Contract sprayers keep asking us for a bigger machine: a battery octocopter that carries 95 L (95 kg) of spray and empties it in one flight. They work from farm tracks, one operator and a box truck, and move several times a day. We'd build about 60 a year to order. It's a premium product and downtime hurts more than price, but don't spend where the customer gets nothing.

It has to deliver 20 L/min and hover for 7 minutes with a full tank. Full take-off mass stays under 225 kg, and the open span over the rotors under 5.1 m so it can use a normal track entrance. For the truck it must stand on a floor space 1.6 m square with 2.6 m of headroom, and one person should be able to fold it with no more than one hand tool. Our chargers are for 18-cell packs, 66.6 V nominal. Packs get swapped between flights without tools, and nobody should lift more than 16 kg to do it. If a motor quits with a full tank it must still come down under control, and it should survive a landing at twice its weight. Expect dust, pesticide, and a hose-down every evening.

We have our own machining, sheet metal, printing and assembly, and the usual outside suppliers for castings, plastics, composites, rubber, electronics and coatings. Flight electronics, radars and pumps can be bought in.

# The design

**What the mass and a dead motor ask of each arm**

I budget 93 kg dry with packs, so 188 kg full, or 1,844 N. Eight rotors share that at 230 N each. The dead motor is the harder case. If I also stop the opposite rotor, two are left turning one way and four the other. To cancel yaw, each of the two must carry a quarter of the weight, 461 N. I therefore build every arm for 540 N. That covers this case up to 4 × 540 / 9.81 = 220 kg, slightly short of the 225 kg limit.

**Eight discs inside 5.1 m**

With all rotors in one plane and 100 mm between tips, a 5.1 m span allows 1,339 mm rotors on a 1,880 mm radius. I prefer to overlap them. Four motors stand on their arms and four hang below, in turn, with blade planes 232 mm apart. Rotors of 1,455 mm then fit on a 1,575 mm radius. The disc area is 18% larger, the arms are 305 mm shorter, and the span is 4,605 mm. The price is that the lower discs work partly in the upper ones' wash. The four atomisers hang under the upright motors, where no blade turns below the arm.

**Motor and blades**

Each motor drives its rotor directly, without a gearbox. I estimate 34 N m at 540 N and 2,300 rpm. The 138 × 22 stator gives 21 N m continuously and 35 at peak. Hover takes 34 × 230/540 = 14.5 N m. The dead-motor case takes 29, so it is for landing only. Two 6004 bearings carry the shaft in a turned carrier.

The blades are solid glass-filled nylon. One thick shot would leave voids, so a core is moulded first and the skin is moulded round it. Each hand needs its own tools. Blades pivot on steel bushes so that they can lie along the arm for transport. Hanging rotors lift toward their arm, so their hubs have a foot 15 mm longer.

One die-cast aluminium pod serves upright and hanging motors alike, 480 a year. That is few for a die, but milling 2 mm walls from solid would turn most of the block into chips. The casting has draft throughout, and only its seats, bores and some small holes are machined.

**Folding upward**

From its hinge an arm reaches 1,310 mm. Folded down, it would strike the ground, since the arm axis is only 912 mm high. Folded sideways, it would meet its open neighbour and need a circle about 2.7 m across. So the arms fold up by 95 degrees, past upright, and a spring plunger holds them there.

The hinge pin is on top and an M8 swing bolt is 104 mm below it. Thrust gives 540 N × 1.225 m = 661 N m, which pulls 6.4 kN at the bolt. If the joint pivots on the flange's upper edge, the lever is 84 mm and the pull 7.9 kN. A nut at 16 N m clamps with about 11 kN, so the joint stays shut in hover. Hand tightening can scatter by 30%, leaving 7.7 kN, so for full thrust the clamp force must be measured and the torque raised. An over-centre lever would be quicker, but its clamp force depends on adjustment. A safety pin enters only when the nut is home.

The arm is a bought carbon tube, 50 mm across with a 1.5 mm wall. At the sleeve's mouth it sees 540 × 1,125 / 2,690 mm³ = 226 MPa, which its maker has yet to confirm. Root blocks and sleeves are milled 7075, because they concentrate that moment.

**The centre frame and its dry well**

Two laser-cut 7075 plates, 2.5 and 3 mm thick, sandwich the root blocks. With 72.75 mm between their middles, the moment at the shoulder screws, 540 N × 1.263 m, becomes 9.4 kN in each plate. Two 8 mm shoulder screws per block in each plate take it, bearing on the lower one at 9,400 / (2 × 8 × 2.5) = 235 MPa, against a yield of about 500. Carbon sheet would be lighter. 7075 takes reamed holes readily, and pressed-in nuts if they are hardened, and I accept the weight.

A bent 5052 wall between the plates encloses the busbars and power units, with a rubber seal for the leads at each opening. Hoses and their tees stay outside it, in a ring that drains through the floor. Above sit the avionics tray and a formed ASA canopy on a foam gasket. The nose is printed, which suits its closed shape at 60 a year.

**Tank, packs and legs**

The 95 L tank sits under the middle of the frame. It is rotomoulded HDPE with a 3 mm wall; at 60 a year a blow mould would be hard to pay back. It rests on two aluminium bars, and 12 mm holes let each M6 screw float 3 mm every way to absorb moulding shrinkage.

A single 28 kg pack breaks the lifting limit. Two 14 kg packs stand in side baskets, so they balance each other, and each lifts out once its plug and two straps are undone. The baskets are laser-cut 6061 panels held between end plates by tapped rods.

The legs are bent 28 × 2 mm tube. At 225 kg and twice the weight, each foot takes 1,104 N. With its foot free to spread, the leg sees at most 1,104 × 206 / 992 mm³ = 229 MPa at the socket's mouth; the tank and packs hang on the legs and relieve it. At the outer bolt hole, 16 mm further in, about 184 N m on the 673 mm³ that is left gives up to 273 MPa, close to the yield of 6061-T6. The cross braces stop the spreading and lower this further.

**Power and liquid**

I estimate 400 A in hover. Two copper rings distribute it to eight keyed sockets, behind a latching contactor. Leads run inside the arms, with a loop at each fold that pays out as the arm rises.

Two 12 L/min pumps each feed two atomisers. At 6 L/min and 15,000 rpm, an atomiser needs 0.1 kg/s × 1,571 rad/s × (0.041 m)² = 0.26 N m, against 0.3 rated. Pumps, meter, radars, camera and flight controller are bought.

**Building and servicing it**

Motors, pods and arms are built on the bench. The lower plate takes root blocks, legs and power parts, then the wall and the upper plate. Baskets, tank, braces and skids follow. The arms are pinned on last, before avionics and canopy. In service an arm comes off at its hinge pin once its lock is undone, its plunger drawn, and its leads and any hose unplugged, and the tray lifts off the well.

**Check against the brief**

- Tank and payload: 95 kg is in the mass budget. By my estimate 95 L comes close to the filler's lip, and moulding shrinkage varies, so the capacity must be worked out before the mould is cut, and is to be tested on the first tank.
- Take-off mass: met on the 188 kg budget. Aluminium plates and baskets may bring the dry mass to about 107 kg, which makes 202 kg full. To be weighed.
- Open span: met, 4,605 mm against 5,100.
- Folded size: met, about 1.36 × 1.28 m and 2.27 m high, within 1.6 m square and 2.6 m.
- Folding: met for tools, one 13 mm spanner. Eight nuts at 13 turns each are slow. Folding alone is to be tested, since the plunger must be held out while the arm is lifted.
- Packs: met, 66.6 V, 14 kg each against 16, no tools.
- Spray rate: to be tested. The pumps are rated for 24 L/min together. At 20 L/min the 95 L last 4.75 minutes, so one 7-minute flight can empty the tank.
- Hover time: to be tested. 60 Ah at 400 A is 9 minutes to empty, so 7 minutes uses 78%. At 202 kg it would be nearer 87%.
- Dead motor: missed. If the motor quits through a short in its arm, all eight can stop. If it merely stops, the thrust is there up to 220 kg, but not at the full 225 kg, which needs motors and arms for 552 N, and that landing is to be tested.
- Hard landing: to be tested by a drop. The leg's bolt holes cross its most stressed fibres, and drawn 6061-T6 is only sure to bear 240 MPa. The leg must first be worked out with its braces, or get a thicker wall.
- Dust, washing and chemicals: to be tested. The motors are open to all three, and their magnet rings are bare steel, which needs a coating first.
- Premium price: not costed. The pod die and the blade moulds are large tools for this volume, so their cost per machine must be worked out before they are ordered.

Three weak spots remain. Peak motor torque is only 1 N m above the estimate for full thrust. Thrust, torque and heating must be measured on a stand, and the stator lengthened if they fall short. I expect blade flutter from about 3,000 rpm, so the blades need a whirl test, and the first mouldings must be cut open to check the core's position. The arm sockets have no fuses of their own, so a short in one arm can blow the pack fuses and stop every motor. Before release each arm needs its own fuse, which carries the dead-motor landing yet blows before either pack's fuse or protection board cuts off, so that a short costs one motor and not eight. The model doesn't have this fuse. Two things must be worked out first. One is its rating: at 540 N, the dead-motor thrust at 220 kg, an arm draws about 50 A × (540/230)^1.5 = 180 A. The fuse must carry that all the way down, and so must the arm socket, which is rated for only 150 A. The pack's maker also has to state how fast the protection board trips on a short. The other is its place: it belongs between the plus ring and the socket, but the socket's pins are soldered straight into both rings, and only 17 mm lie between the socket and the well's wall.

design.py (build123d, millimetres) builds the pieces and their assembly, and ends with product, the parts list, where each made piece names the folder of its shop programs. Its other words: bodies: what moves as one, the first standing still; joins: how the copies of a body hold; joints: a tree, each at 0 in the pose drawn; stops: copies that meet at the end of a range; cables: drawn only; order: each copy with the way it comes from, and how far; show: about six seconds of the product at work; carries: the load of its use; yearly: how many are made in a year; spec: the ratings, loads, sizes and flows of such a product; drives: what moves each axis; tools: tool points with their payload; balances: it walks, flies, swims or balances. Part 1 of 5:

FILE: design.py
"""Eight-rotor crop sprayer, 95 L. The nose points to -y; every second motor hangs inverted."""

import functools
import math
from collections import namedtuple

from build123d import *


Bore = namedtuple("Bore", "kind d at along depth")  # kind: drill, ream or tap
Pin = namedtuple("Pin", "d grip groove groove_w clip_d clip_t")
X, Y, Z = Vector(1, 0, 0), Vector(0, 1, 0), Vector(0, 0, 1)
SIDES = (1, -1)
PITCH = {3: 0.5, 4: 0.7, 5: 0.8, 6: 1.0, 8: 1.25, 10: 1.5, 12: 1.75}  # ISO metric coarse
CLEAR = {3: 3.4, 4: 4.5, 5: 5.5, 6: 6.6, 8: 8.4}
CLINCH = {4: (5.4, 7.9, 2), 5: (6.4, 8.7, 2), 6: (8.7, 11, 4)}  # self-clinching nuts: hole, body, height
RIVET_NUT = {4: 6, 6: 9}  # their holes
LEAD_IN = 0.5


def sin(degrees):
    return math.sin(math.radians(degrees))


def cos(degrees):
    return math.cos(math.radians(degrees))


def tan(degrees):
    return math.tan(math.radians(degrees))


def polar(radius, degrees):
    return radius * cos(degrees), radius * sin(degrees)


def turned(point, degrees):
    return point[0] * cos(degrees) - point[1] * sin(degrees), point[0] * sin(degrees) + point[1] * cos(degrees)


# ---- Airframe. Heights in the hub, arms and pods count from the arm axis.
ARM_Z, ROTOR_R, FOLD_R = 912, 1575, 350
ARMS = 8
ARM_STEP = 360 / ARMS
ARM_ANGLES = [ARM_STEP * (k + 0.5) for k in range(ARMS)]
BAY_ANGLES = [ARM_STEP * k for k in range(ARMS)]
NOSE_ANGLE = 270
UPRIGHT, INVERTED = (1, 3, 5, 7), (0, 2, 4, 6)
TUBE_D, TUBE_WALL, TUBE_LENGTH = 50, 1.5, 1120  # roll-wrapped carbon, ground outside
LINER_WALL, LINER_LENGTH, LINER_LIP = 1.5, 70, 1.5  # a bonded liner bears the pod's clamp

# ---- Centre frame
PLATE_T, DECK_T, PLATE_APOTHEM = 2.5, 3, 326
FLOOR, CEILING = -40, 30
DECK = CEILING + DECK_T
WELL_D, TRAY_D, TRAY_T, TRAY_SPOKE, TRAY_SCREW_R = 360, 224, 2, 24, 201  # the avionics tray lifts off the wiring well
TRAY_SCREWS, TRAY_TOP = [polar(TRAY_SCREW_R, 90 * k) for k in range(4)], DECK + TRAY_T
DRAIN_D, DRAIN_R = 62, 252  # the ring outside the wall holds the hoses, and drains through the floor
WALL_T, WALL_APOTHEM, WALL_FLATS, WALL_LAP = 1.2, 182, 16, 16  # a wall in two halves, sealed to both plates, keeps the wiring well dry
WALL_STEP, WALL_TABS = 360 / WALL_FLATS, (-45, 45)
ARM_SEAL_D, ARM_SEAL_Z, ARM_WAYS = 30, -2, [(7, -8), (-7, -8), (0, 6)]  # y and z of plus, minus and signal
INLET_SEAL, INLET_SEAL_Z, SMALL_WAYS, SMALL_WAY_Z = (50, 36, 10), 7, (-10.5, -3.5, 3.5, 10.5), -2
SMALL_SEAL_D, CAMERA_WAY = 10, (0, -248)
PANEL_T, PANEL_APOTHEM, PANEL_LENGTH = 2, 308, 178
TAB_W, TAB_PLAY, PANEL_TABS = 20, 0.2, (-28, 28)  # sealant fills the slots that open into the well or the canopy
SLOT_W = PANEL_T + TAB_PLAY
VENT_W, VENT_H, VENT_PITCH, VENTS = 7, 44, 22, 5

# ---- Arm fold; x counts from the flange faces
ROOT_W, ROOT_WEB, ROOT_CHEEK, ROOT_BORE, ROOT_BORE_DEPTH = 68, 24, 3, 46, 46
ROOT_WINDOW, ROOT_WINDOW_Z, ROOT_WINDOW_R, ROOT_WINDOW_DEPTH = 52, (-26, 24), 12, 29  # the cable way through the web and the blends behind it
ROOT_SCREWS, ROOT_BOLTS = ([(x, s * 27) for s in SIDES] for x in (-84, -38))
SHOULDER_D, SHOULDER_LENGTH, SHOULDER_SEAT = 8, 12, 10.5  # the outer pair are shoulder screws ISO 7379, fitted in the block
SHOULDER_HOLE = 8.1  # reamed in the plates; the play takes up the scatter of the pair's spacing
ROOT_BOSS_D, ROOT_BLEND = 14, 7.5
HINGE_Z, HINGE_D, KNUCKLE_R = 50, 10, 13
FORK_W, FORK_GAP, FORK_BACK, FORK_FLOOR = 54, 34.2, 16, 35
FOLD_ANGLE = 95
HEEL, TONGUE_CUT, TONGUE_R = (5, 15.5), 2.5, 21  # the stop's reach behind the pin
STAY_D, STAY_HOLE, STAY_THREAD, STAY_R, STAY_BOSS_R = 6, 6.3, 10, 15, 8  # a spring plunger above the hinge drops into the tongue, open and folded
STAY_STROKE, STAY_NOSE, STAY_BODY, STAY_KNOB = 7, 9.5, (12, 12), (16, 12)
LOCK_X, LOCK_Z, LOCK_D = -11, -54, 8  # swing bolt DIN 444 LB M8 x 50, threaded up to the eye
EYE_D, EYE_W, EYE_BOLT_LENGTH, EYE_SLOT, EYE_ROOM = 18, 9, 50, 9.4, 12
LUG_W, LUG_BACK, LUG_BOTTOM = 30, 23, -71
LOCK_SWING, LOCK_TURNS, NUT_OFF_TURNS = 90, 13, 24
FLANGE_T, FLANGE_TOP, FLANGE_BOTTOM = 14, 30, -33
TONGUE_W, BUSH_D, BUSH_LENGTH, BUSH_FLANGE_D, BUSH_FLANGE_T = 32, 12, 12, 18, 1
EAR_W, EAR_BOTTOM, EAR_SLOT, EAR_SEAT_D, EAR_SEAT, EAR_BLEND = TONGUE_W, -68, 8.6, 21, 10, 10.5  # the nut lies deep in the ear
SLEEVE_AF, SLEEVE_LENGTH, SLEEVE_NOSE, SLEEVE_PASSAGE, SLEEVE_BORE, BOND_GAP = 58, 100, 10, 46, TUBE_D + 0.2, 0.1
SLEEVE_SCREWS = (36, 72)
PIN_PLAY, PIN_COLLAR, PIN_HEAD_H, PIN_END, CLIP_PLAY = 0.04, 2.5, 3, 4, 0.1
HINGE_PIN, LOCK_PIN = Pin(HINGE_D, FORK_W, 8, 1.1, 16, 1), Pin(LOCK_D, LUG_W, 6, 0.9, 12, 0.7)  # grooves for DIN 6799 8 and 6
NUT_AF, NUT_H, NUT_WASHER = 13, 12.5, (18, 2.5)  # a spanner draws it to 16 N m, 11 kN, and on to the next flat; full thrust pulls 6.4 kN
SAFETY_D, SAFETY_HOLE, SAFETY_LENGTH, SAFETY_HEAD = 4, 4.1, 35, (10, 8)
SAFETY_AT = (16, LOCK_Z - NUT_AF / 2 - SAFETY_D / 2 - 0.2)  # this pin lies along a flat of the nut and bars the slot; it enters only when the nut is home

# ---- Drive pod; x counts outward from the rotor axis, z toward the motor
POD_R, POD_RIM, POD_TOP, POD_WALL, POD_DECK, POD_DRAFT = 85, -30, 39, 2, 3.5, 1.2
NECK_W, NECK_TOP, NECK_END = 72, 52, -80
BLOCK_X, BLOCK_W, BLOCK_TOP, BLOCK_END_WALL, BLOCK_CORNER = (-158, -105), 88, 58, 4, 7
CLAMP_X = sum(BLOCK_X) / 2
CLAMP_SCREWS = [(CLAMP_X + a * 16.5, s * 35) for a in SIDES for s in SIDES]
PILLAR_REACH, PILLAR_FOOT = 6, 1.5  # cored pillars of the clamp screws
SEAT_D, SEAT_Z, PILOT_D = 98, 40, 50
MOTOR_SCREWS = [polar(34, 45 + 90 * k) for k in range(4)]
LID_SCREW_R, LID_ANGLES, LID_BOSS_D = 80.5, (60, 120, 240, 300), 6.6
LID_SCREWS = [polar(LID_SCREW_R, a) for a in LID_ANGLES]
DECK_RIB_T, DECK_RIB_Z, RIB_DRAFT = 2, 21, 2.5
GUSSET_X, GUSSET_BLEND = (-76, -59, -44), 10  # foot, knee and end: two gussets lead the neck's walls on into the controller's ribs
ESC_Z, ESC_RIB_Y, ESC_RIB_T, ESC_POST_D = 18, (36, 48), 4, 7.6  # four ribs, milled flat and pasted, lead the controller's heat into the casting
ESC_X, ESC_W, ESC_BASE_W, ESC_BASE_T, ESC_H = (-50, 40), 80, 110, 2.5, 28
ESC_SCREWS = [(x, s * ESC_RIB_Y[1]) for x in (ESC_X[0] + 10, ESC_X[1] - 10) for s in SIDES]
POD_DRAIN_D, POD_DRAINS = 3, [(-62, 0, POD_TOP), (0, 64, POD_TOP), (0, -64, POD_TOP), (-92, 0, NECK_TOP), (CLAMP_X, 0, BLOCK_TOP)]
LANDS, LAND_R, LAND_SIZE = 16, 77.5, (3, 14, 3)  # the motor draws its air between them
PHASE_X, PHASE_HOLE_D = 60, 18
SHOE_W, SHOE_LENGTH, SHOE_GAP, SHOE_EAR, SHOE_PAD = 80, 43, 1, 12, 20
LID_T, LID_LIP, LID_PLAY = 2.5, 3, 0.5
CROWN = [(76, 22), (52, 46), (-30, 46), (-100, 29), (-146, 29), (-155.5, 19)]  # half outline of the lid's raised panel
CROWN_H, CROWN_DRAFT = 6.5, 25
BADGE_D, BADGE_Z, MOULD_DRAFT = 26, -33, 0.7
MOULD_BLEND = LID_T / 2  # the inside corners of the lids and the atomiser's cover

# ---- Motor, 138 x 22 stator
BEARING_BORE, BEARING_D, BEARING_W, BEARING_SPLIT = 20, 42, 12, (27, 27.6)  # 6004, sealed, clearance C3
BEARING_Z = (28, 61)
CARRIER_TOP = BEARING_Z[1] + BEARING_W
STATOR_BORE, STATOR_D, STATOR_STACK, STATOR_SLOTS, END_WINDING = 90, 138, 22, 36, 6
STATOR_Z = CARRIER_TOP - STATOR_STACK
CARRIER_SHOULDER_D, CARRIER_LAND_D, CARRIER_FIT, STATOR_PLAY = 96, 37, 0.04, 0.08
BEARING_PLAY, BEARING_FLOAT = 0.02, 0.2  # H7 seats; the retaining compound sets after the shaft screw is drawn, with the lower ring off its shoulder
CARRIER_WINDOW, CARRIER_SPOKE, CARRIER_BLEND = (25.5, 42), 12, 5.5
CARRIER_PORT_Z, SPOKE_TOP = 47, 59  # air and water leave the windows under the stator; the spokes end below the upper bearing
MAGNET_BORE, MAGNET_D, MAGNET_Z = 139.4, 152, (49, 75)
SHAFT_FIT, SHAFT_COLLAR_D, SHAFT_FLANGE_D, SHAFT_FLANGE_T, SHAFT_PILOT_D, SHAFT_TOP = 0.01, 26, 46, 6, 16, 96
SHAFT_HOLLOW, SHAFT_END_PLAY = (12, 40), 0.2
SPACER_D, SPACER_BORE = 25, 20.2
BELL_D, BELL_RIM, BELL_TOP, BELL_WEB, BELL_STOP_D, BELL_EDGE = 156, 43, 86, 3, 149, 1.5
BELL_VENTS, BELL_VENT_D, BELL_VENT_R = 6, 14, 42
BELL_SLOTS, BELL_SLOT_W, BELL_SLOT_LENGTH, BELL_SLOT_R = 12, 4, 22, 70

# ---- Propeller, 1455 across
ROTOR_D, PIVOT_R = 1455, 55
HUB_SCREWS = [polar(17, 45 + 90 * k) for k in range(4)]
HUB_FOOT_D, HUB_FOOT, HUB_BAR_T, HUB_END_R, HUB_W, HUB_PILLAR_D, HUB_PLATE_T = 48, 6, 9, 19, 46, 60, 5
HUB_HOLLOW_D, HUB_DROP = 24, 15  # a hanging hub has a longer foot, for its blades cone toward the arm
BLADE_ROOT_W, BLADE_ROOT_T, BLADE_SHANK, SHANK_CORNER, BLADE_DRAFT = 40, 13, 34, 10, 1.5
BLADE_GATE, CORE_GATE, GATE_Y, BLADE_HEEL = 4, 3, 3, 19  # the gates of both shots lie side by side on a flat at the thick end
WASHER_D, WASHER_T = 36, 1
PIVOT_D, PIVOT_BORE, PIVOT_PLAY = 12, 8.2, 0.2
SPRING_BORE, SPRING_D, SPRING_T, SPRING_FITTED = 12.2, 25, 0.7, 1.1  # disc spring DIN 2093 C 25, 1.6 high when free, sets the blade's friction
HUB_BAR_TOP = BELL_TOP + HUB_FOOT + HUB_BAR_T
HUB_TOP = HUB_BAR_TOP + BLADE_ROOT_T + 2 * WASHER_T + SPRING_FITTED
BLADE_Z = HUB_BAR_TOP + WASHER_T + BLADE_ROOT_T / 2
BLADE_FOLD = 180 - math.degrees(math.asin((HUB_PILLAR_D + BLADE_ROOT_W) / 2 / PIVOT_R))
BLADE_ROWS = [  # from the pivot, leading edge, chord, pitch angle, thickness, camber, rise; the neck rises as the spinning blade cones, so that it is pulled and hardly bent
    (22, 19.5, 39, 0, 12, 0, 0.2), (36, 20, 40, 0, 12, 0, 0.2), (52, 22, 47, 7, 11, 0.4, 0.6), (75, 26, 65, 17, 10, 1.4, 2.3),
    (105, 31, 83, 21, 9.5, 2.6, 4.8), (145, 33, 90, 20.5, 9, 3.4, 7.5), (200, 32, 87, 19, 9, 3.4, 9.5), (280, 29, 79, 16.5, 9, 3.1, 9.5),
    (380, 25, 69, 14, 8, 2.7, 7.5), (480, 21.5, 59, 12, 7, 2.3, 5), (570, 18, 50, 10, 5.5, 1.9, 3),
    (635, 15, 42, 9, 4, 1.5, 1), (ROTOR_D / 2 - PIVOT_R, 12, 36, 8.5, 3, 1.2, 0)]
TRAILING_EDGE, BLADE_SECTIONS = 0.8, 36
THICKEST = 0.25  # of the chord: the solid section's weight lies well forward, which keeps the blade from twisting and fluttering
BLADE_NECK = (36, 95)  # the neck leaves the root as a full oval, centred on the pull, and fades into the aerofoil between these stations
BLADE_WALL, CORE_SHARE, CORE_INSET, CORE_SECTIONS = 4.2, 1 / 3, 3, 33  # where the blade is thicker than this wall it is moulded in two shots, so that it is solid without voids
PIP, PIP_SECTIONS = (5, 2), (5, 12, 19, 26, 32)  # pairs of pips hold the core in the middle of the second mould and end flush with the skin

# ---- Nozzle, in the pod's frame
NOZZLE_STEPS = [(125, -52), (88, -76)]  # diameter, lower face
STALK_D, STALK_WALL, STALK_TOP, STALK_LENGTH, STALK_PLAY = 28, 2, -76, 202, 0.2
STALK_CHAMFER = 1.1  # it leads the stalk in, and clears the blend at each socket's floor
SOCKET_D, SOCKET_END, STALK_SCREW_IN = 35, -108, 20
HOSE_X, LEAD_X = -25.5, 25
LID_RIBS, LID_RIB_T, LID_RIB_DRAFT, LID_RIB_EYE = (30, 90, 150), 2, 0.5, 12  # they carry the stalk's socket, and meet in a cored eye
COVER_D, COVER_TOP, COVER_RIM, COVER_WALL, COVER_SOCKET_TOP, COVER_RIBS = 74, -266, -335, 2.2, -250, 6
COVER_RIB = (2.4, 12)
HEAD_D, HEAD_SPIGOT, HEAD_BOTTOM, HEAD_FLOOR, HEAD_RECESS_D, HEAD_HOLE_D = 62, 10, -352, 5, 38, 19
SPINNER_D, SPINNER_H, SPINNER_HUB_D, SPINNER_SCREW_R = 36, 54, 18, 13.5
SPINNER_OUTLET = (8, 34, 44)  # the lead's boss: its width, foot and top
DISC_D, DISC_TOP, DISC_BOTTOM, DISC_FLOOR, DISC_CONE = 82, -354, -381, 4, (77, 58)
DISC_SCREW_R, DISC_PILOT_D, DISC_GROOVES, DISC_GROOVE = 6, 5, 24, 2

# ---- Canopy; heights count from its lower edge
GASKET_T, GASKET_SEATED, GASKET_W = 3, 1.8, 9
CANOPY_Z = DECK + GASKET_SEATED
CANOPY_APOTHEM, CANOPY_T, CANOPY_DRAFT, CANOPY_EDGE, CANOPY_CORNER = 321, 2.4, 7, 6, 14
CANOPY_CROWN, CANOPY_SHOULDER, CANOPY_BRIM = (126, 64), (138, 59), (280, 28.6)  # radius, height
NOTCH_W, NOTCH_R, NOTCH_DRAFT = 86, 212, 28
CANOPY_SCREW = (296, 52)
CANOPY_SCREWS = [turned((CANOPY_SCREW[0], s * CANOPY_SCREW[1]), a) for a in BAY_ANGLES if a != NOSE_ANGLE for s in SIDES]
NOSE_SCREWS = [(s * CANOPY_SCREW[1], -CANOPY_SCREW[0]) for s in SIDES]
BRIM_Z = CANOPY_Z + CANOPY_BRIM[1]
POST_H = BRIM_Z - CANOPY_T - DECK
TAIL_ANTENNA, ANTENNA_D, ANTENNA_H = (0, 300), 36, 24

# ---- Nose, in the hub's frame
NOSE_W, NOSE_Z, NOSE_FRONT, NOSE_BACK, NOSE_CORNER, NOSE_WALL, NOSE_EDGE = 150, (-55, 70), -350, -327, 18, 2.5, 5
HOOD_FOOT = [(69, -343), (69, -318), (30, -160)]
HOOD_TOP = [(36, -285), (50, -250), (30, -205)]
HOOD_Z = (50, 64, 119)  # foot, sill, top
PANE_T, PANE_LEDGE = 2, 4
LENS_D, LENS_Z = 55, 3
RADAR_WEB_Y, RADAR_WEB_Z, RADAR_Z = -287, (73, 112), 93  # the radar stands upright on a web, and looks level through the screen
CAMERA_SCREWS = [(s * 50, LENS_Z - s * 32) for s in SIDES]

# ---- Landing gear; heights count from the floor
GEAR_D, GEAR_WALL, GEAR_BORE = 28, 2, 28.3  # drawn tube strays 0.2
GUARD_Z, GUARD_LENGTH, GUARD_T, GUARD_BORE = 740, 50, 2, 27.2
SKID_X, SKID_Z, SKID_LENGTH, FOOT_D, FOOT_BORE, FOOT_LENGTH, FOOT_END = 446, 22, 1210, 44, 27, 42, 6
LEG_Y, LEG_SPLAY, LEG_BEND_R, LEG_START, LEG_FOOT = 250, 6.5, 84, 156, 17
LEG_SOCKET_X, LEG_SOCKET_W, LEG_SOCKET_DROP, LEG_SOCKET_CHAMFER = (152, 240), 36, 23, 9
LEG_BOLTS = (172, 224)
FOOT_PAD_X, FOOT_PAD_W, FOOT_PAD_T = 68, 42, 12  # the socket's pad reaches two screws of the nearest root block
PAD_SCREWS = [turned((FOLD_R + x, y), ARM_ANGLES[1]) for x, y in ROOT_SCREWS]
LEG_TOP = ARM_Z + FLOOR - PLATE_T - LEG_SOCKET_DROP
TEE_D, TEE_LENGTH, TEE_HEIGHT, TEE_SCREW_Z, TEE_SCREW_Y, TEE_SEAT = 36, 72, 42, 30, 27, 16
BRACE_D, BRACE_WALL, BRACE_Z = 25, 1.5, 84
PLUG_D, PLUG_COLLAR, PLUG_SPIGOT, PLUG_SADDLE = 28, 32, 25, 8  # collar and saddle count from the leg's axis
CLAMP_D, CLAMP_H, CLAMP_PAD, CLAMP_PAD_W, CLAMP_EAR, CLAMP_EAR_W, CLAMP_SLIT = 35, 18, 24, 16, 28, 17, 3
CLAMP_PINCH = 22
CLAMP_HEIGHTS = (650, 445)
SHELF_X, SHELF_T, SHELF_REACH, SHELF_PLAY = 240, 5, 36, 0.2  # the height radar hangs under the rear brace, where nothing stands in its beam
COLLAR_D, COLLAR_LENGTH, COLLAR_EAR, COLLAR_EAR_W, COLLAR_PINCH, COLLAR_SLIT = 33, 30, 28, 12, 22, 2

# ---- Battery baskets
BASKET_T = 2
BASKET_Y = LEG_Y - CLAMP_PAD - BASKET_T
BASKET_OUTLINE = [(356, 680), (679, 671), (679, 552), (562, 497), (424, 497), (418, 428), (382, 428), (374, 545), (346, 556), (346, 596), (356, 606)]
BASKET_RODS = [(408, 668), (572, 663), (668, 660), (668, 560), (427, 506), (545, 506)]  # the last two carry the pack
ROD_D = 10
WIDE_PANEL, NARROW_PANEL, BASKET_TAB = 140, 86, 16
BASKET_PANELS = [(WIDE_PANEL, (408, 590), 90), (WIDE_PANEL, (486, 512), 0), (NARROW_PANEL, (611, 535), 23), (NARROW_PANEL, (668, 610), 90)]  # width, middle, slope
LATTICE, LATTICE_HOLE, LATTICE_CORNER = 46, 27, 4
END_WINDOWS = [(x, z, 27) for x in (440, 486, 532, 578) for z in (592, 638)] + [(x, 546, 27) for x in (440, 486, 532)] + [(x, z, 18) for x in (463, 509, 555) for z in (569, 615)] + [
    (601, 615, 18), (601, 569, 18), (624, 592, 27), (624, 638, 27), (647, 615, 18), (384, 600, 18), (384, 630, 13), (401, 475, 13)]  # x, z, side
PACK, PACK_X = (128, 360, 146), 486  # 18 cells, 30 Ah
PACK_STUD, PACK_STUD_Y = (26.6, 6), 3 * LATTICE  # two studs drop into the floor's lattice and hold the pack lengthwise and across
HANDLE_X, HANDLE = 12, (20, 150, 42, 14)  # width, length, height, bar
LINK_AT, LINK_D, LINK_LENGTH, LINK_STANDOFF = (436, 521), 20, 98, 14  # a radio antenna hangs at the front of each basket
STRAP_W, STRAP_T, STRAP_Y, NOTCH_DEPTH = 20, 1.5, 2.5 * LATTICE, (WIDE_PANEL - PACK[0]) / 2

# ---- Tank: rounded bodies, each given by the corners of its core (z, x from, x to, y from, y to)
TANK_ROUND, TANK_WALL, TANK_PARTING = 25, 3, 660
TANK_BODY = [(325, -56, 56, -56, 56), (560, -245, 245, -156, 156), (615, -254, 254, -174, 174), (TANK_PARTING, -256, 256, -176, 176), (740, -254, 254, -174, 174), (781, -210, 210, -172, 172)]
TANK_LOBE = [(615, 124, 259, -288, -150), (TANK_PARTING, 122, 261, -290, -148), (742, 124, 259, -288, -150), (784, 128, 214, -215, -154)]
TANK_STERN = [(615, -259, 259, 150, 288), (TANK_PARTING, -261, 261, 148, 290), (742, -259, 259, 150, 288), (784, -214, 214, 154, 215)]
TANK_RUMP = [(615, -190, 190, 150, 361), (TANK_PARTING, -192, 192, 148, 363), (742, -190, 190, 150, 361)]
TANK_COVE = [(579, -244, 244, -161, 161), (612, -251, 251, -189, 189)]  # between the hopper and the belly
TANK_BLEND = [(70, -314, 623), (72, -317, TANK_PARTING), (72, -312, 716), (100, -186, 760), (104, -168, 778), (90, -160, 623),  # between the spout and each lobe
              (150, -284, 618), (150, -286, TANK_PARTING), (146, -284, 738), (146, -212, 780), (146, -165, 780), (150, -160, 618)]
SPOUT_ROWS = [(622, 62, -356, 130, -160), (TANK_PARTING, 66, -363, 134, -158)]  # z; half width and y at front and back
SPOUT_AT, SPOUT_LEAN, SPOUT_FACE = (0, -310, 748), 18, [(62, -62), (128, 130)]
TANK_BELLY, SUMP_Z, TANK_TOP = TANK_LOBE[0][0] - TANK_ROUND, TANK_BODY[0][0] - TANK_ROUND, TANK_BODY[-1][0] + TANK_ROUND
FILL_D, FILL_FOOT_D, FILL_FOOT, FILL_THREAD, FILL_PITCH, FILL_H, FILL_SEAT = 100, 120, 10, 140, 4, 34, (124, 14)
OPENING_D, OPENING_REACH, FILL_SPIGOT = 106, 6, (105.6, 2.5)
CAP_D, CAP_AF, CAP_H, CAP_DEPTH, CAP_DISH, CAP_DISH_D, CAP_TURNS = 168, 158, 38, 24, 7, 118, 7
CAP_GRIP, SEAL_T, SEAL_SQUEEZE, SEAL_D = (76, 16), 3, 1, (122, 141.4)
VENT_AT, CAP_SCREW_AT = (0, -34), (24, -CAP_AF / 2, 14)
OUTLET_D, GAUGE_D, BUNG_D, GAUGE_AT = 25, 16, 22, (0, 0)  # the level sensor reaches down into the sump
BAR_W, BAR_H, BAR_WALL, BAR_LENGTH, BAR_BOLT_X = 20, 30, 2, 740, 357  # the tank rests on two bars
BAR_Y, BAR_Z = BASKET_Y - BAR_W / 2, TANK_BELLY - BAR_H / 2
TANK_INSERT_X, TANK_INSERT_D, TANK_INSERT_H = 225, 14, 14  # blind inserts, set hot into moulded pockets that leave the skin whole
TANK_SCREW_HOLE, TANK_WASHER = 12, (6.6, 22, 2)  # the tank's shrinkage scatters by 1%: each screw floats 3 every way in its bar, on a washer ISO 7094
PUMP_X, PUMP_Y, PUMP_D, PUMP_Z, PUMP_SCREW_DX = 112, -244, 74, (385, 550), 32
METER_SCREW_X = 30
SHELF_SCREWS = [(s * METER_SCREW_X, SHELF_REACH) for s in SIDES]

# ---- Power and avionics, in the hub's frame
BUS_T, BUS_Z, PLUS_RING, MINUS_RING = 2, -22, (150, 172), (120, 142)
PLUS_POSTS = [polar(sum(PLUS_RING) / 2, 90 * k) for k in range(4)]
MINUS_POSTS = [polar(sum(MINUS_RING) / 2, 90 * k) for k in range(4)]
SOCKET_PINS, SOCKET_PIN_D, SOCKET_BODY = (136, 156), 6, (38, 24, 18)
TERMINAL_D, TERMINAL_HOLE, TERMINAL_KNURL, TERMINAL_EAR_W, PACK_LEAD_Y = 8, 8.3, 8.4, 22, 12
PLUS_TERMINALS = [(polar(sum(PLUS_RING) / 2, a), a - 180) for a in (315, 225)]  # the stud, and the way that its lug points
MINUS_TERMINALS = [((s * (MINUS_RING[0] - 12), -PACK_LEAD_Y), 90 - s * 90) for s in SIDES]
CONTACTOR_SCREWS = [(0, s * 34) for s in SIDES]
REGULATOR_Y, REGULATOR_EARS, FUSE_BOX_X, FUSE_BOX_EARS = 78, 44, -70, 38
REGULATOR_SCREWS = [(a * REGULATOR_EARS, b * REGULATOR_Y) for b in SIDES for a in SIDES]
FUSE_BOX_SCREWS = [(FUSE_BOX_X, s * FUSE_BOX_EARS) for s in SIDES]
INLET_X, INLET_D = 226, 46
DIVIDER_R, DIVIDER_ANGLES, DIVIDER_PORT_D, DIVIDER_EAR = 205, (292.5, 112.5), 14, 18
BOARD, BOARD_Y, BOARD_LIFT, BOARD_INSET, STANDOFF_D = (140, 70, 1.6), 38, 6, 5, 4.2
BOARD_HOLES = [(a * (BOARD[0] / 2 - BOARD_INSET), b * (BOARD[1] / 2 - BOARD_INSET)) for a in SIDES for b in SIDES]
BOARD_SOCKETS = {  # JST XA, ZE and VH, latching; only the two supplies, which are wired alike, take the same plug
    "supply A": (-42, 28), "supply B": (-14, 28), "level": (14, 26), "ground radar": (42, 28), "fuse box": (65, 10), "meter": (65, -10),
    "pilot A": (-36, -28), "pilot B": (-10, -28), "radio": (14, -28), "contactor": (42, -28)}
PILOT_Y, PILOT, RADIO_Y, RADIO = -34, (90, 52, 22), -88, (56, 28, 12)
PACK_LEAD, ARM_LEAD, PHASE_LEAD, PUMP_LEAD, SIGNAL_LEAD, MAIN_HOSE, ARM_HOSE = 11, 7, 5.2, 5, 3.5, 10, 8
PACK_LEAD_Z = 14


def leg_x(z):
    return SKID_X - (z - SKID_Z) * tan(LEG_SPLAY)


def both_sides(half):
    """A half outline (x, y) with its mirror image in y."""
    return [*half, *((x, -y) for x, y in reversed(half))]


def outline(points, plane=Plane.XY, corner=0):
    """A polygon as a sketch, with rounded corners."""
    with BuildSketch(plane) as sketch:
        with BuildLine():
            Polyline(*points, close=True)
        make_face()
        if corner:
            fillet(sketch.vertices(), corner)
    return sketch.sketch


def pad(x, y, z, corner=0):
    """A rectangle from x[0] to x[1] and y[0] to y[1] at height z, as a sketch."""
    return outline([(x[0], y[0]), (x[1], y[0]), (x[1], y[1]), (x[0], y[1])], Plane.XY.offset(z), corner)


def span(width):
    return -width / 2, width / 2


def spin(profile, mode=Mode.ADD):
    """Revolves a half section (radius, z) about Z."""
    revolve(outline(profile, Plane.XZ), Axis.Z, mode=mode)


def ring(bore, outside, z0, z1):
    return [(bore / 2, z0), (outside / 2, z0), (outside / 2, z1), (bore / 2, z1)]


def round_bar(d, start, along, length, mode=Mode.ADD):
    with Locations(Plane(start, z_dir=along)):
        Cylinder(d / 2, length, align=(Align.CENTER, Align.CENTER, Align.MIN), mode=mode)


def lead_in(d, mouth, along):
    """Chamfers the mouth of a bore."""
    with Locations(Plane(Vector(mouth) - along * 3 * LEAD_IN, z_dir=along)):
        Cone(d / 2 + 4 * LEAD_IN, d / 2 - LEAD_IN, 5 * LEAD_IN, align=(Align.CENTER, Align.CENTER, Align.MIN), mode=Mode.SUBTRACT)


def block(x, y, z, corner=0, mode=Mode.ADD):
    extrude(pad(x, y, z[0], corner), z[1] - z[0], dir=Z, mode=mode)


def drill(holes):
    """Cuts a list of bores; under a thread the tap drill runs three pitches on."""
    sizes = {}
    for hole in holes:
        place = Plane(hole.at, z_dir=hole.along)
        sizes.setdefault((hole.d, hole.depth), []).append(place)
        if hole.kind == "tap":
            sizes.setdefault((tap_drill(hole.d), hole.depth + 3 * PITCH[hole.d]), []).append(place)
    for (d, depth), places in sizes.items():
        with Locations(*places):
            Cylinder(d / 2, depth, align=(Align.CENTER, Align.CENTER, Align.MIN), mode=Mode.SUBTRACT)


def tap_drill(d):
    return round(d - PITCH[d] + 0.001, 1)


def holes_down(kind, d, spots, z, depth):
    return [Bore(kind, d, (*spot, z), -Z, depth) for spot in spots]


def holes_up(kind, d, spots, z, depth):
    return [Bore(kind, d, (*spot, z), Z, depth) for spot in spots]


def clinch_holes(d, spots, thickness):
    return holes_down("drill", CLINCH[d][0], spots, thickness, thickness)


def cut_circles(d, spots):
    with Locations(*spots):
        Circle(d / 2, mode=Mode.SUBTRACT)


def rounded_hull(corners, radius):
    """The convex body round these corners, grown by a radius."""
    with BuildPart() as body:
        ConvexPolyhedron(corners)
        offset(amount=radius, kind=Kind.ARC)
    return body.part


def inner_corners(sketch, radius):
    """The sharp inside corners of a sketch, where a cutter leaves its radius."""
    face, probe = sketch.face(), [polar(radius / 50, 10 + 30 * k) for k in range(12)]
    return [v for v in face.vertices() if sum(face.is_inside((v.X + dx, v.Y + dy, 0)) for dx, dy in probe) > 6]


def inner_edges(part, least=44):
    """The edges where two faces meet in an inside corner of this angle or more."""
    normals = {}
    for face in part.faces():
        for edge in face.edges():
            normals.setdefault(edge, []).append(face.normal_at(edge @ 0.5))
    corners = [(edge, *pair) for edge, pair in normals.items() if len(pair) == 2]
    return ShapeList(edge for edge, a, b in corners if a.get_angle(b) > least and part.is_inside(edge @ 0.5 + (a - b) * 0.05))


# ---- Canopy and nose

def star(inset, height):
    """The canopy's notched outline at a height above its lower edge."""
    lean = inset / cos(CANOPY_DRAFT) + height * tan(CANOPY_DRAFT)
    notch_r = NOTCH_R - inset / cos(NOTCH_DRAFT) - height * tan(NOTCH_DRAFT)
    half = NOTCH_W / 2 + lean
    apothem = CANOPY_APOTHEM - lean
    corners = []
    for angle in ARM_ANGLES:
        lobe_x = (apothem - half * sin(ARM_STEP / 2)) / cos(ARM_STEP / 2)
        corners += [turned(p, angle) for p in ((lobe_x, -half), (notch_r, -half), (notch_r, half), (lobe_x, half))]
    with BuildSketch(Plane.XY.offset(height)) as sketch:
        Polygon(*corners, align=None)
        fillet([v for v in sketch.vertices() if math.hypot(v.X, v.Y) > CANOPY_BRIM[0]], CANOPY_CORNER - inset)
        fillet([v for v in sketch.vertices() if math.hypot(v.X, v.Y) < NOTCH_R + NOTCH_W / 4], CANOPY_CORNER / 2 + inset)
    return sketch.sketch


@functools.cache
def dome(inset, depth=10):
    """The canopy's top as a body of revolution: flat crown, shoulder, slope and flat brim."""
    reach = CANOPY_APOTHEM + NOSE_W / 2
    line = [(0, CANOPY_CROWN[1]), CANOPY_CROWN, CANOPY_SHOULDER, CANOPY_BRIM, (reach, CANOPY_BRIM[1])]
    with BuildPart() as body:
        with BuildSketch(Plane.XZ) as section:
            Polygon((0, -depth), (reach, -depth), *((r, z - inset) for r, z in reversed(line)), align=None)
            fillet([v for v in section.vertices() if 0.1 < v.X < reach - 0.1], CANOPY_CORNER)
        revolve(axis=Axis.Z)
    return body.part


@functools.cache
def canopy_body(inset, depth=10):
    with BuildPart() as body:
        loft([star(inset, -depth), star(inset, CANOPY_CROWN[1] + 1)], ruled=True)
        add(dome(inset, 2 * depth), mode=Mode.INTERSECT)
        tops = [f for f in body.faces() if f.normal_at().Z > cos(NOTCH_DRAFT)]
        rim = [e for f in tops for e in f.edges() if sum(e in g.edges() for g in tops) == 1 and e.center().Z < CANOPY_SHOULDER[1] - CANOPY_T - 1]
        fillet([e for e in rim if not is_seam(e)], CANOPY_EDGE - inset)
    return body.part


def is_seam(edge):
    return all(abs(v.Y) < 1e-6 for v in edge.vertices()) and not edge.is_closed


CANOPY_SLOPE = math.degrees(math.atan2(CANOPY_SHOULDER[1] - CANOPY_BRIM[1], CANOPY_BRIM[0] - CANOPY_SHOULDER[0]))
ANTENNA_Y, RADAR_WAY_Y = HOOD_TOP[1][1] + 2, RADAR_WEB_Y - 5
NOSE_WAYS = [Bore("drill", SMALL_SEAL_D, (0, RADAR_WAY_Y, CANOPY_BRIM[1]), -Z, CANOPY_EDGE),
             Bore("drill", SMALL_SEAL_D, (0, ANTENNA_Y, CANOPY_BRIM[1] + (CANOPY_BRIM[0] + ANTENNA_Y) * tan(CANOPY_SLOPE)), Vector(0, sin(CANOPY_SLOPE), -cos(CANOPY_SLOPE)), CANOPY_EDGE)]
CANOPY_HOLES = holes_down("drill", CLEAR[4], CANOPY_SCREWS + NOSE_SCREWS, CANOPY_BRIM[1], CANOPY_EDGE) + holes_down("drill", 8, [TAIL_ANTENNA], CANOPY_BRIM[1], CANOPY_EDGE) + NOSE_WAYS


def make_canopy():
    with BuildPart() as canopy:
        add(canopy_body(0))
        split(bisect_by=Plane.XY, keep=Keep.TOP)
        add(canopy_body(CANOPY_T), mode=Mode.SUBTRACT)
        drill([hole._replace(at=Vector(hole.at) - hole.along) for hole in CANOPY_HOLES])
    return canopy.part


def make_canopy_gasket():
    with BuildPart() as gasket:
        extrude(star((CANOPY_T - GASKET_W) / 2, 0), GASKET_T, dir=Z)
        extrude(star((CANOPY_T + GASKET_W) / 2, 0), GASKET_T, dir=Z, mode=Mode.SUBTRACT)
    return gasket.part


SCREEN_RUN = Vector(0, HOOD_TOP[0][1] - HOOD_FOOT[0][1], HOOD_Z[2] - HOOD_Z[1])
SCREEN_NORMAL = X.cross(SCREEN_RUN).normalized()
SCREEN = Plane(Vector(0, HOOD_FOOT[0][1], HOOD_Z[1]) + SCREEN_NORMAL * NOSE_EDGE, X, SCREEN_NORMAL)
ROOF = Plane.XY.offset(HOOD_Z[2] + NOSE_EDGE)


def screen_outline(inset):
    low, high = HOOD_FOOT[0][0] - 12 - inset, HOOD_TOP[0][0] - inset
    return [(-low, 6 + inset), (low, 6 + inset), (high, SCREEN_RUN.length - 3 - inset), (-high, SCREEN_RUN.length - 3 - inset)]


def roof_outline(inset):
    half = [(x - 1 - inset, y + way * (1 + inset)) for (x, y), way in zip(HOOD_TOP, (1, 0, -1))]
    return [*half, *((-x, y) for x, y in reversed(half))]


def make_nose():
    foot, sill, top = HOOD_Z
    corners = [(s * x, y, z) for s in SIDES for spots, z in ((HOOD_FOOT, foot), (HOOD_FOOT[:1], sill), (HOOD_TOP, top)) for x, y in spots]
    corners += [(s * HOOD_FOOT[-1][0], HOOD_FOOT[-1][1], CANOPY_Z + CANOPY_SHOULDER[1] - NOSE_EDGE) for s in SIDES]
    front = Plane.XZ.offset(-NOSE_FRONT)
    face = [(-NOSE_W / 2, NOSE_Z[0]), (NOSE_W / 2, NOSE_Z[0]), (NOSE_W / 2, NOSE_Z[1]), (-NOSE_W / 2, NOSE_Z[1])]
    room = [(x - math.copysign(NOSE_WALL, x), z - math.copysign(NOSE_WALL, z)) for x, z in face]
    hood = rounded_hull(corners, NOSE_EDGE)
    with BuildPart() as nose:
        extrude(outline(face, front, NOSE_CORNER), NOSE_BACK - NOSE_FRONT, dir=Y)
        fillet(nose.edges().group_by(Axis.Y)[0], NOSE_EDGE - 1)
        add(hood)
        add(rounded_hull(corners, NOSE_EDGE - NOSE_WALL - 1), mode=Mode.SUBTRACT)
        extrude(outline(room, front.offset(-NOSE_WALL), NOSE_CORNER - NOSE_WALL), NOSE_BACK - NOSE_FRONT, dir=Y, mode=Mode.SUBTRACT)
        for x, y in NOSE_SCREWS:
            block((x - 6, x + 6), (y - 6, y + 6), (BRIM_Z - 1, BRIM_Z + 16), 3)
            block(sorted((x, x + math.copysign(12, x))), (y - 1.5, y + 1.5), (BRIM_Z - 1, BRIM_Z + 12))
        add(dome(-0.3, 2 * CANOPY_CROWN[1]).moved(Pos(0, 0, CANOPY_Z)) & Pos(0, NOSE_BACK / 2, 0) * Box(2 * NOSE_W, -NOSE_BACK, 2 * NOSE_W, mode=Mode.PRIVATE), mode=Mode.SUBTRACT)
        for x, y in NOSE_SCREWS:
            round_bar(10, (x, y, BRIM_Z), Z, 2)
        for plane, shape in ((SCREEN, screen_outline), (ROOF, roof_outline)):
            extrude(outline(shape(0), plane, 3), PANE_T - 0.5, dir=-plane.z_dir, mode=Mode.SUBTRACT)
            extrude(outline(shape(PANE_LEDGE), plane, 3), NOSE_EDGE, dir=-plane.z_dir, mode=Mode.SUBTRACT)
        add(extrude(pad(span(NOSE_W), (RADAR_WEB_Y, RADAR_WEB_Y + NOSE_WALL), RADAR_WEB_Z[0]), RADAR_WEB_Z[1] - RADAR_WEB_Z[0], dir=Z, mode=Mode.PRIVATE) & rounded_hull(corners, NOSE_EDGE - 1))
        drill([Bore("drill", LENS_D + 0.6, (0, NOSE_FRONT, LENS_Z), Y, NOSE_EDGE)]
              + [Bore("drill", CLEAR[3], (x, NOSE_FRONT, z), Y, NOSE_EDGE) for x, z in CAMERA_SCREWS]
              + holes_up("drill", 2.8, NOSE_SCREWS, BRIM_Z, 13))
    return nose.part


def make_radar_window():
    with BuildPart() as pane:
        extrude(outline(screen_outline(0.4), corner=3), PANE_T, dir=Z)
    return pane.part


def make_antenna_window():
    with BuildPart() as pane:
        extrude(outline(roof_outline(0.4), corner=3), PANE_T, dir=Z)
    return pane.part


# ---- Tank

SPOUT = Plane(SPOUT_AT, X, (0, -sin(SPOUT_LEAN), cos(SPOUT_LEAN)))
TANK_INSERTS = [(a * TANK_INSERT_X, b * BAR_Y) for a in SIDES for b in SIDES]
TANK_HOLES = [Bore("drill", OUTLET_D, (0, 0, SUMP_Z), Z, 2 * TANK_WALL), Bore("drill", BUNG_D, (*GAUGE_AT, TANK_TOP), -Z, 2 * TANK_WALL)]


def insert_room(skin):
    with BuildPart() as room:
        round_bar(TANK_INSERT_D + 2 * skin, (0, 0, 0), Z, TANK_INSERT_H + skin)
        fillet(room.edges().group_by(Axis.Z)[-1], TANK_WALL + skin)
    return room.part


@functools.cache
def tank_body(inset):
    cores = [[(s * x, y, z) for z, *sizes in rows for x in sizes[:2] for y in sizes[2:]] for rows, s in ((TANK_BODY, 1), (TANK_COVE, 1), (TANK_STERN + TANK_RUMP, 1), (TANK_LOBE, 1), (TANK_LOBE, -1))]
    spout = [(s * x, y, z) for z, x0, y0, x1, y1 in SPOUT_ROWS for x, y in ((x0, y0), (x1, y1)) for s in SIDES]
    spout += [tuple(SPOUT.from_local_coords((s * x, y, -TANK_ROUND))) for x, y in SPOUT_FACE for s in SIDES]
    with BuildPart() as body:
        for corners in (*cores, spout, *([(s * x, y, z) for x, y, z in TANK_BLEND] for s in SIDES)):
            add(rounded_hull(corners, TANK_ROUND - inset))
        for spot in TANK_INSERTS:
            add(Pos(*spot, TANK_BELLY) * insert_room(inset), mode=Mode.SUBTRACT)
    return body.part


def make_tank():
    with BuildPart() as tank:
        add(tank_body(0))
        add(tank_body(TANK_WALL), mode=Mode.SUBTRACT)
        round_bar(OPENING_D, SPOUT.origin, -SPOUT.z_dir, OPENING_REACH, Mode.SUBTRACT)
        drill(TANK_HOLES)
    return tank.part


# ---- Propeller

def blade_row(x):
    """The sizes at x, on curves that pass through the rows and never overshoot them."""
    steps = [b[0] - a[0] for a, b in zip(BLADE_ROWS, BLADE_ROWS[1:])]
    rates = [[(v - u) / h for u, v in zip(a, b)] for a, b, h in zip(BLADE_ROWS, BLADE_ROWS[1:], steps)]
    slopes = [rates[0], *([2 * p * q / (p + q) if p * q > 0 else 0 for p, q in zip(a, b)] for a, b in zip(rates, rates[1:])), rates[-1]]
    k = max(i for i in range(len(steps)) if BLADE_ROWS[i][0] <= x)
    t, h = (x - BLADE_ROWS[k][0]) / steps[k], steps[k]
    return [(1 + 2 * t) * (1 - t) ** 2 * a + t * (1 - t) ** 2 * h * p + t * t * (3 - 2 * t) * b + t * t * (t - 1) * h * q
            for a, b, p, q in zip(BLADE_ROWS[k], BLADE_ROWS[k + 1], slopes[k], slopes[k + 1])]


def blade_station(k):
    first, last = BLADE_ROWS[0][0], BLADE_ROWS[-1][0]
    return first + (last - first) * k / BLADE_SECTIONS


def blade_depth(row, u):
    """The thickness at this share of the chord."""
    start, end = BLADE_NECK
    neck = (1 + cos(180 * min(max((row[0] - start) / (end - start), 0), 1))) / 2
    oval, wing = math.sqrt(1 - (1 - u) ** 8) * (1 - u ** 8), math.sqrt(u / THICKEST) * ((1 - u) / (1 - THICKEST)) ** 1.5
    return row[4] * (neck * oval + (1 - neck) * wing) + u * TRAILING_EDGE


def blade_point(row, u, height=0):
    """A point at this share of the chord, so high over the camber line, on a blade that turns anticlockwise."""
    x, lead, chord, pitch, _, camber, rise = row
    y, z = turned((lead - u * chord, 4 * camber * u * (1 - u) + height), pitch)
    return Vector(x, y, z + rise)


ROUND_SECTION = [((1 - cos(180 * k / 8)) / 2, -1 if k > 0 else 1) for k in range(-8, 9)]  # from the trailing edge over the top and back


def blade_section(row):
    return [blade_point(row, u, side * blade_depth(row, u) / 2) for u, side in ROUND_SECTION]


def core_shares(row, shares):
    """Where these shares of the core's width lie on the blade's chord."""
    nose, tail = CORE_INSET / row[2], max(k / 2000 for k in range(2000) if blade_depth(row, k / 2000) >= BLADE_WALL)
    return [nose + v * (min(tail, 1 - nose) - nose) for v in shares]


def core_section(row):
    shares = core_shares(row, [v for v, _ in ROUND_SECTION])
    return [blade_point(row, u) + Z * side * CORE_SHARE * blade_depth(row, u) * math.sqrt(1 - (1 - v) ** 12) / 2 for u, (v, side) in zip(shares, ROUND_SECTION)]


def aerofoil(points):
    """All sections share their knots, which lie closer at the nose."""
    return Edge.make_spline(points, parameters=[-side * (u + math.sqrt(u) / 3) for u, side in ROUND_SECTION])


def blade_shape(section, sections, inset, root_t):
    """A root, so far inside the blade's outline, and an aerofoil lofted through its sections."""
    with BuildPart() as piece:
        with BuildSketch() as root:
            Circle(BLADE_ROOT_W / 2 - inset)
            Rectangle(BLADE_SHANK - inset, BLADE_ROOT_W - 2 * inset, align=(Align.MIN, Align.CENTER))
            fillet(root.vertices().group_by(Axis.X)[-1], SHANK_CORNER - inset)
            split(bisect_by=Plane.YZ.offset(inset - BLADE_HEEL), keep=Keep.TOP)
        extrude(amount=root_t / 2, both=True, taper=BLADE_DRAFT)
        outlines = [section(blade_row(blade_station(k))) for k in range(sections + 1)]
        add(Solid.make_loft([Wire([aerofoil(points), Edge.make_line(points[-1], points[0])]) for points in outlines]))
        Hole((PIVOT_D + PIVOT_PLAY) / 2)
    return piece.part


@functools.cache
def blade_outside():
    return blade_shape(blade_section, BLADE_SECTIONS, 0, BLADE_ROOT_T)


@functools.cache
def core_body():
    """Its pips and the tab for its gate run on through the blade's skin."""
    rows = [blade_row(blade_station(k + 0.5)) for k in PIP_SECTIONS]
    with BuildPart() as pip:
        extrude(pad(*map(span, PIP), 0), BLADE_ROOT_T, both=True, taper=BLADE_DRAFT)
    with BuildPart() as body:
        add(blade_shape(core_section, CORE_SECTIONS, CORE_INSET, CORE_SHARE * BLADE_ROOT_T))
        with Locations(*(blade_point(row, u) for row in rows for u in core_shares(row, (0.25, 0.75)))):
            add(pip.part)
        block((-BLADE_HEEL - 1, CORE_INSET + 1 - BLADE_HEEL), (GATE_Y - CORE_GATE / 2, GATE_Y + CORE_GATE / 2), span(CORE_GATE))
    return body.part


@functools.cache
def make_upper_core():
    with BuildPart() as core:
        add(core_body())
        add(blade_outside(), mode=Mode.INTERSECT)
    return core.part


@functools.cache
def make_upper_blade():
    with BuildPart() as blade:
        add(blade_outside())
        add(core_body(), mode=Mode.SUBTRACT)
    return blade.part


def other_hand(part):
    with BuildPart() as piece:
        add(part)
        mirror(about=Plane.XZ, mode=Mode.REPLACE)
    return piece.part


def make_lower_core():
    return other_hand(make_upper_core())


def make_lower_blade():
    return other_hand(make_upper_blade())


# ---- Drive pod

def drafted(x, y, top, corner, edge, foot=POD_RIM):
    """A box that stands on the pod's rim, with the die's draft and a rounded top edge."""
    with BuildPart() as box:
        extrude(pad(x, y, foot, corner + (top - foot) * tan(POD_DRAFT)), top - foot, dir=Z, taper=POD_DRAFT)
        if edge:
            fillet(box.edges().group_by(Axis.Z)[-1], edge)
    return box.part

def drafted_drum(radius, top, edge):
    with BuildPart() as drum:
        spin([(0, POD_RIM), (radius, POD_RIM), (radius - (top - POD_RIM) * tan(POD_DRAFT), top), (0, top)])
        fillet(drum.edges().group_by(Axis.Z)[-1], edge)
    return drum.part


def post(spot, d, z0, z1, draft, mode=Mode.ADD):
    """A cone of diameter d at z0 that widens toward z1."""
    with Locations(Plane((*spot, z0), z_dir=Z * (z1 - z0))):
        Cone(d / 2, d / 2 + abs(z1 - z0) * tan(draft), abs(z1 - z0), align=(Align.CENTER, Align.CENTER, Align.MIN), mode=mode)


@functools.cache
def pod_outside(stock=0):
    with BuildPart() as body:
        add(drafted_drum(POD_R, POD_TOP, 3))
        add(drafted((BLOCK_X[1] - BLOCK_END_WALL, -POD_R / 2), span(NECK_W), POD_TOP - 3, 2, 0))
        add(drafted((BLOCK_X[1] - 2 * BLOCK_END_WALL, NECK_END), span(NECK_W), NECK_TOP, 4, 3))
        add(drafted(BLOCK_X, span(BLOCK_W), BLOCK_TOP, BLOCK_CORNER - 2, 3))
        post((0, 0), SEAT_D, SEAT_Z + stock, POD_TOP - 1, 10)
        with BuildSketch(Plane.XY.offset(POD_TOP)):
            with PolarLocations(LAND_R, LANDS, 180 / LANDS):
                RectangleRounded(*LAND_SIZE[:2], 1)
        extrude(amount=LAND_SIZE[2], taper=RIB_DRAFT)
    return body.part


def pod_gussets():
    foot, knee, end = GUSSET_X
    with BuildPart() as gussets:
        for s in SIDES:
            extrude(pad((NECK_END, end), sorted((s * NECK_W / 2, s * (NECK_W / 2 - POD_WALL))), POD_RIM), POD_TOP - POD_RIM, dir=Z, taper=-POD_DRAFT)
        with BuildSketch(Plane.XZ) as below:
            Polygon((foot, POD_RIM), (0, POD_RIM), (0, DECK_RIB_Z), (knee, DECK_RIB_Z), align=None)
            fillet(below.vertices().sort_by_distance((knee, DECK_RIB_Z, 0))[0], GUSSET_BLEND)
        extrude(amount=NECK_W, both=True, mode=Mode.SUBTRACT)
    return gussets.part


@functools.cache
def pod_room(stock=0):
    """What the core forms."""
    under_deck, inner = POD_TOP - POD_DECK, (BLOCK_X[0] + BLOCK_END_WALL, BLOCK_X[1] - BLOCK_END_WALL)
    pillar_x, pillar_y = abs(CLAMP_SCREWS[0][0] - CLAMP_X) - PILLAR_REACH, CLAMP_SCREWS[0][1] - PILLAR_REACH
    with BuildPart() as room:
        add(drafted_drum(POD_R - POD_WALL, under_deck, 1.5))
        add(drafted((BLOCK_X[1] - 1, -POD_R / 2), span(NECK_W - 2 * POD_WALL), under_deck - 2, 2, 1))
        add(drafted((BLOCK_X[1] - 1, NECK_END - POD_WALL), span(NECK_W - 2 * POD_WALL), NECK_TOP - POD_WALL, 2, 1))
        add(drafted(inner, span(BLOCK_W - 2 * POD_WALL), PILLAR_FOOT, 1, 0))
        add(drafted(inner, span(2 * pillar_y), BLOCK_TOP - POD_DECK, 2, 1))
        add(drafted((CLAMP_X - pillar_x, CLAMP_X + pillar_x), span(BLOCK_W - 2 * POD_WALL), BLOCK_TOP - POD_DECK, 2, 1))
        with BuildSketch(Plane.XY.offset(POD_RIM)) as bosses:
            for angle in LID_ANGLES:
                with Locations(polar(LID_SCREW_R + LID_BOSS_D / 2, angle)):
                    SlotCenterToCenter(LID_BOSS_D, LID_BOSS_D, rotation=angle)
        extrude(bosses.sketch, POD_TOP - POD_RIM, taper=-POD_DRAFT / 2, mode=Mode.SUBTRACT)
        for s in SIDES:
            for x, y, width, z in ((span(2 * POD_R), ESC_RIB_Y[1], DECK_RIB_T, DECK_RIB_Z), *((ESC_X, y, ESC_RIB_T, ESC_Z - stock) for y in ESC_RIB_Y)):
                extrude(pad(x, (s * y - width / 2, s * y + width / 2), z), POD_TOP - z, dir=Z, taper=-POD_DRAFT, mode=Mode.SUBTRACT)
        for spot in ESC_SCREWS:
            post(spot, ESC_POST_D, ESC_Z - stock, POD_TOP, POD_DRAFT, Mode.SUBTRACT)
        add(pod_gussets(), mode=Mode.SUBTRACT)
    return room.part


@functools.cache
def pod_pins():
    """The cored holes of the clamp screws and the motor leads."""
    with BuildPart() as pins:
        for spot in CLAMP_SCREWS:
            post(spot, CLEAR[5], BLOCK_TOP, PILLAR_FOOT, POD_DRAFT)
        post((PHASE_X, 0), PHASE_HOLE_D, POD_TOP, POD_TOP - POD_DECK, RIB_DRAFT)
    return pins.part


POD_SEAT_HOLES = holes_down("drill", CLEAR[6], MOTOR_SCREWS, SEAT_Z, SEAT_Z - POD_TOP + POD_DECK) + [Bore("drill", POD_DRAIN_D, at, -Z, POD_DECK) for at in POD_DRAINS]
POD_INSIDE_HOLES = holes_up("tap", 3, LID_SCREWS, POD_RIM, 9) + holes_up("tap", 4, ESC_SCREWS, ESC_Z, 9)
POD_BORE_DEPTH, POD_MOUTH = BLOCK_X[1] - BLOCK_X[0] + 2, (BLOCK_X[0] + (TUBE_D / 2 - POD_RIM) * tan(POD_DRAFT), 0, 0)


def make_pod_housing():
    with BuildPart() as pod:
        add(pod_outside())
        add(pod_room(), mode=Mode.SUBTRACT)
        add(pod_pins(), mode=Mode.SUBTRACT)
        round_bar(PILOT_D, (0, 0, SEAT_Z), -Z, 2 * POD_DECK, Mode.SUBTRACT)
        round_bar(TUBE_D + BOND_GAP, (BLOCK_X[0], 0, 0), X, POD_BORE_DEPTH, Mode.SUBTRACT)
        lead_in(PILOT_D, (0, 0, SEAT_Z), -Z)
        lead_in(TUBE_D + BOND_GAP, POD_MOUTH, X)
        drill(POD_SEAT_HOLES + POD_INSIDE_HOLES)
    return pod.part


def crown(inset, z):
    with BuildSketch(Plane.XY.offset(z)) as panel:
        add(outline(both_sides(CROWN)))
        if inset:
            offset(amount=-inset, kind=Kind.INTERSECTION)
    return panel.sketch


def tapered(d, z0, z1, grows=1):
    """Two points of a round wall with the mould's draft: d at z0."""
    return [(d / 2, z0), (d / 2 + grows * abs(z1 - z0) * tan(MOULD_DRAFT), z1)]


def nozzle_steps(inset):
    (wide, step), (narrow, foot) = NOZZLE_STEPS
    top = POD_RIM if inset else POD_RIM - LID_T
    return [(0, top), (wide / 2 - inset, top), (wide / 2 - 3 - inset, step + inset), (narrow / 2 - inset, step + inset), (narrow / 2 - 3 - inset, foot + inset), (0, foot + inset)]


@functools.cache
def lid_room(nozzle):
    """The hollow that faces the pod."""
    wall = LID_T / cos(CROWN_DRAFT)
    with BuildPart() as room:
        loft([crown(wall - 1, POD_RIM), crown(wall - 1 + CROWN_H * tan(CROWN_DRAFT), POD_RIM - CROWN_H)], ruled=True)
        if nozzle:
            spin(nozzle_steps(LID_T))
            for angle in LID_RIBS:
                extrude(pad(span(2 * POD_R), span(LID_RIB_T), STALK_TOP).rotate(Axis.Z, angle), POD_RIM - LID_T - STALK_TOP, dir=Z, taper=LID_RIB_DRAFT, mode=Mode.SUBTRACT)
            post((0, 0), LID_RIB_EYE + 2 * LID_RIB_T, STALK_TOP, POD_RIM - LID_T, -LID_RIB_DRAFT, Mode.SUBTRACT)
            post((0, 0), LID_RIB_EYE, STALK_TOP + LID_T, POD_RIM, LID_RIB_DRAFT)
        post((CLAMP_X, 0), BADGE_D + 2 * LID_T, POD_RIM, POD_RIM - CROWN_H, 2 * MOULD_DRAFT, Mode.SUBTRACT)
    return room.part


def lid(nozzle):
    face = POD_RIM - LID_T
    lip_r = POD_R - POD_WALL - LID_PLAY
    with BuildPart() as piece:
        with BuildSketch(Plane.XY.offset(face)):
            Circle(POD_R)
            add(pad((BLOCK_X[1] - 1, 0), span(NECK_W), 0))
            add(pad(BLOCK_X, span(BLOCK_W), 0, BLOCK_CORNER))
        extrude(amount=LID_T)
        chamfer(piece.edges().group_by(Axis.Z)[0], LEAD_IN)
        loft([crown(0, face), crown(CROWN_H * tan(CROWN_DRAFT), face - CROWN_H)], ruled=True)
        if nozzle:
            spin(nozzle_steps(0))
            spin(tapered(SOCKET_D, STALK_TOP, SOCKET_END, -1) + tapered(STALK_D + STALK_PLAY, STALK_TOP, SOCKET_END)[::-1])
            drill([Bore("drill", d, (x, 0, STALK_TOP), Z, LID_T) for d, x in NOZZLE_WAYS])
        add(lid_room(nozzle), mode=Mode.SUBTRACT)
        with BuildSketch(Plane.XY.offset(POD_RIM)):
            Circle(lip_r)
            Circle(lip_r - LID_T / 2, mode=Mode.SUBTRACT)
            with Locations(*LID_SCREWS):
                Rectangle(3 * LID_BOSS_D, 3 * LID_BOSS_D, mode=Mode.SUBTRACT)
            add(pad(span(2 * POD_R), span(BLOCK_W), 0), mode=Mode.SUBTRACT)
        extrude(amount=LID_LIP)
        post((CLAMP_X, 0), BADGE_D, BADGE_Z, face - CROWN_H, 2 * MOULD_DRAFT, Mode.SUBTRACT)
        fillet(inner_edges(piece.part).filter_by(lambda edge: edge.center().Z < face + 0.1), MOULD_BLEND)
        fillet(inner_edges(piece.part).group_by(Axis.Z)[-1].filter_by(GeomType.CIRCLE), LID_PLAY)  # the roots of the lip
        drill(holes_down("drill", CLEAR[3], LID_SCREWS, POD_RIM, LID_T) + holes_down("drill", CLEAR[5], [(CLAMP_X, 0)], POD_RIM, CROWN_H))
    return piece.part


NOZZLE_WAYS = [(10, HOSE_X), (6, LEAD_X)]
STALK_SEAT = STALK_TOP - STALK_LENGTH
LID_SOCKET_HOLE, COVER_SOCKET_HOLE = (Bore("drill", CLEAR[4], (0, SOCKET_D / 2, z), -Y, SOCKET_D) for z in (STALK_TOP - STALK_SCREW_IN, STALK_SEAT + STALK_SCREW_IN))
COVER_HOLES = [COVER_SOCKET_HOLE] + [Bore("drill", CLEAR[3], (0, s * COVER_D / 2, COVER_RIM + HEAD_SPIGOT / 2), -s * Y, 2 * COVER_WALL) for s in SIDES]


def make_pod_lid():
    return lid(False)


def make_nozzle_lid():
    with BuildPart() as piece:
        add(lid(True))
        drill([LID_SOCKET_HOLE])
    return piece.part


@functools.cache
def cover_room():
    """The hollow round the atomiser's motor."""
    ceiling, floor = COVER_TOP - LID_T, STALK_SEAT - LID_T
    with BuildPart() as room:
        spin([(0, COVER_RIM), *tapered(COVER_D - 2 * COVER_WALL, COVER_RIM, ceiling, -1), *tapered(SOCKET_D, ceiling, floor, -1), (0, floor)])
    return room.part
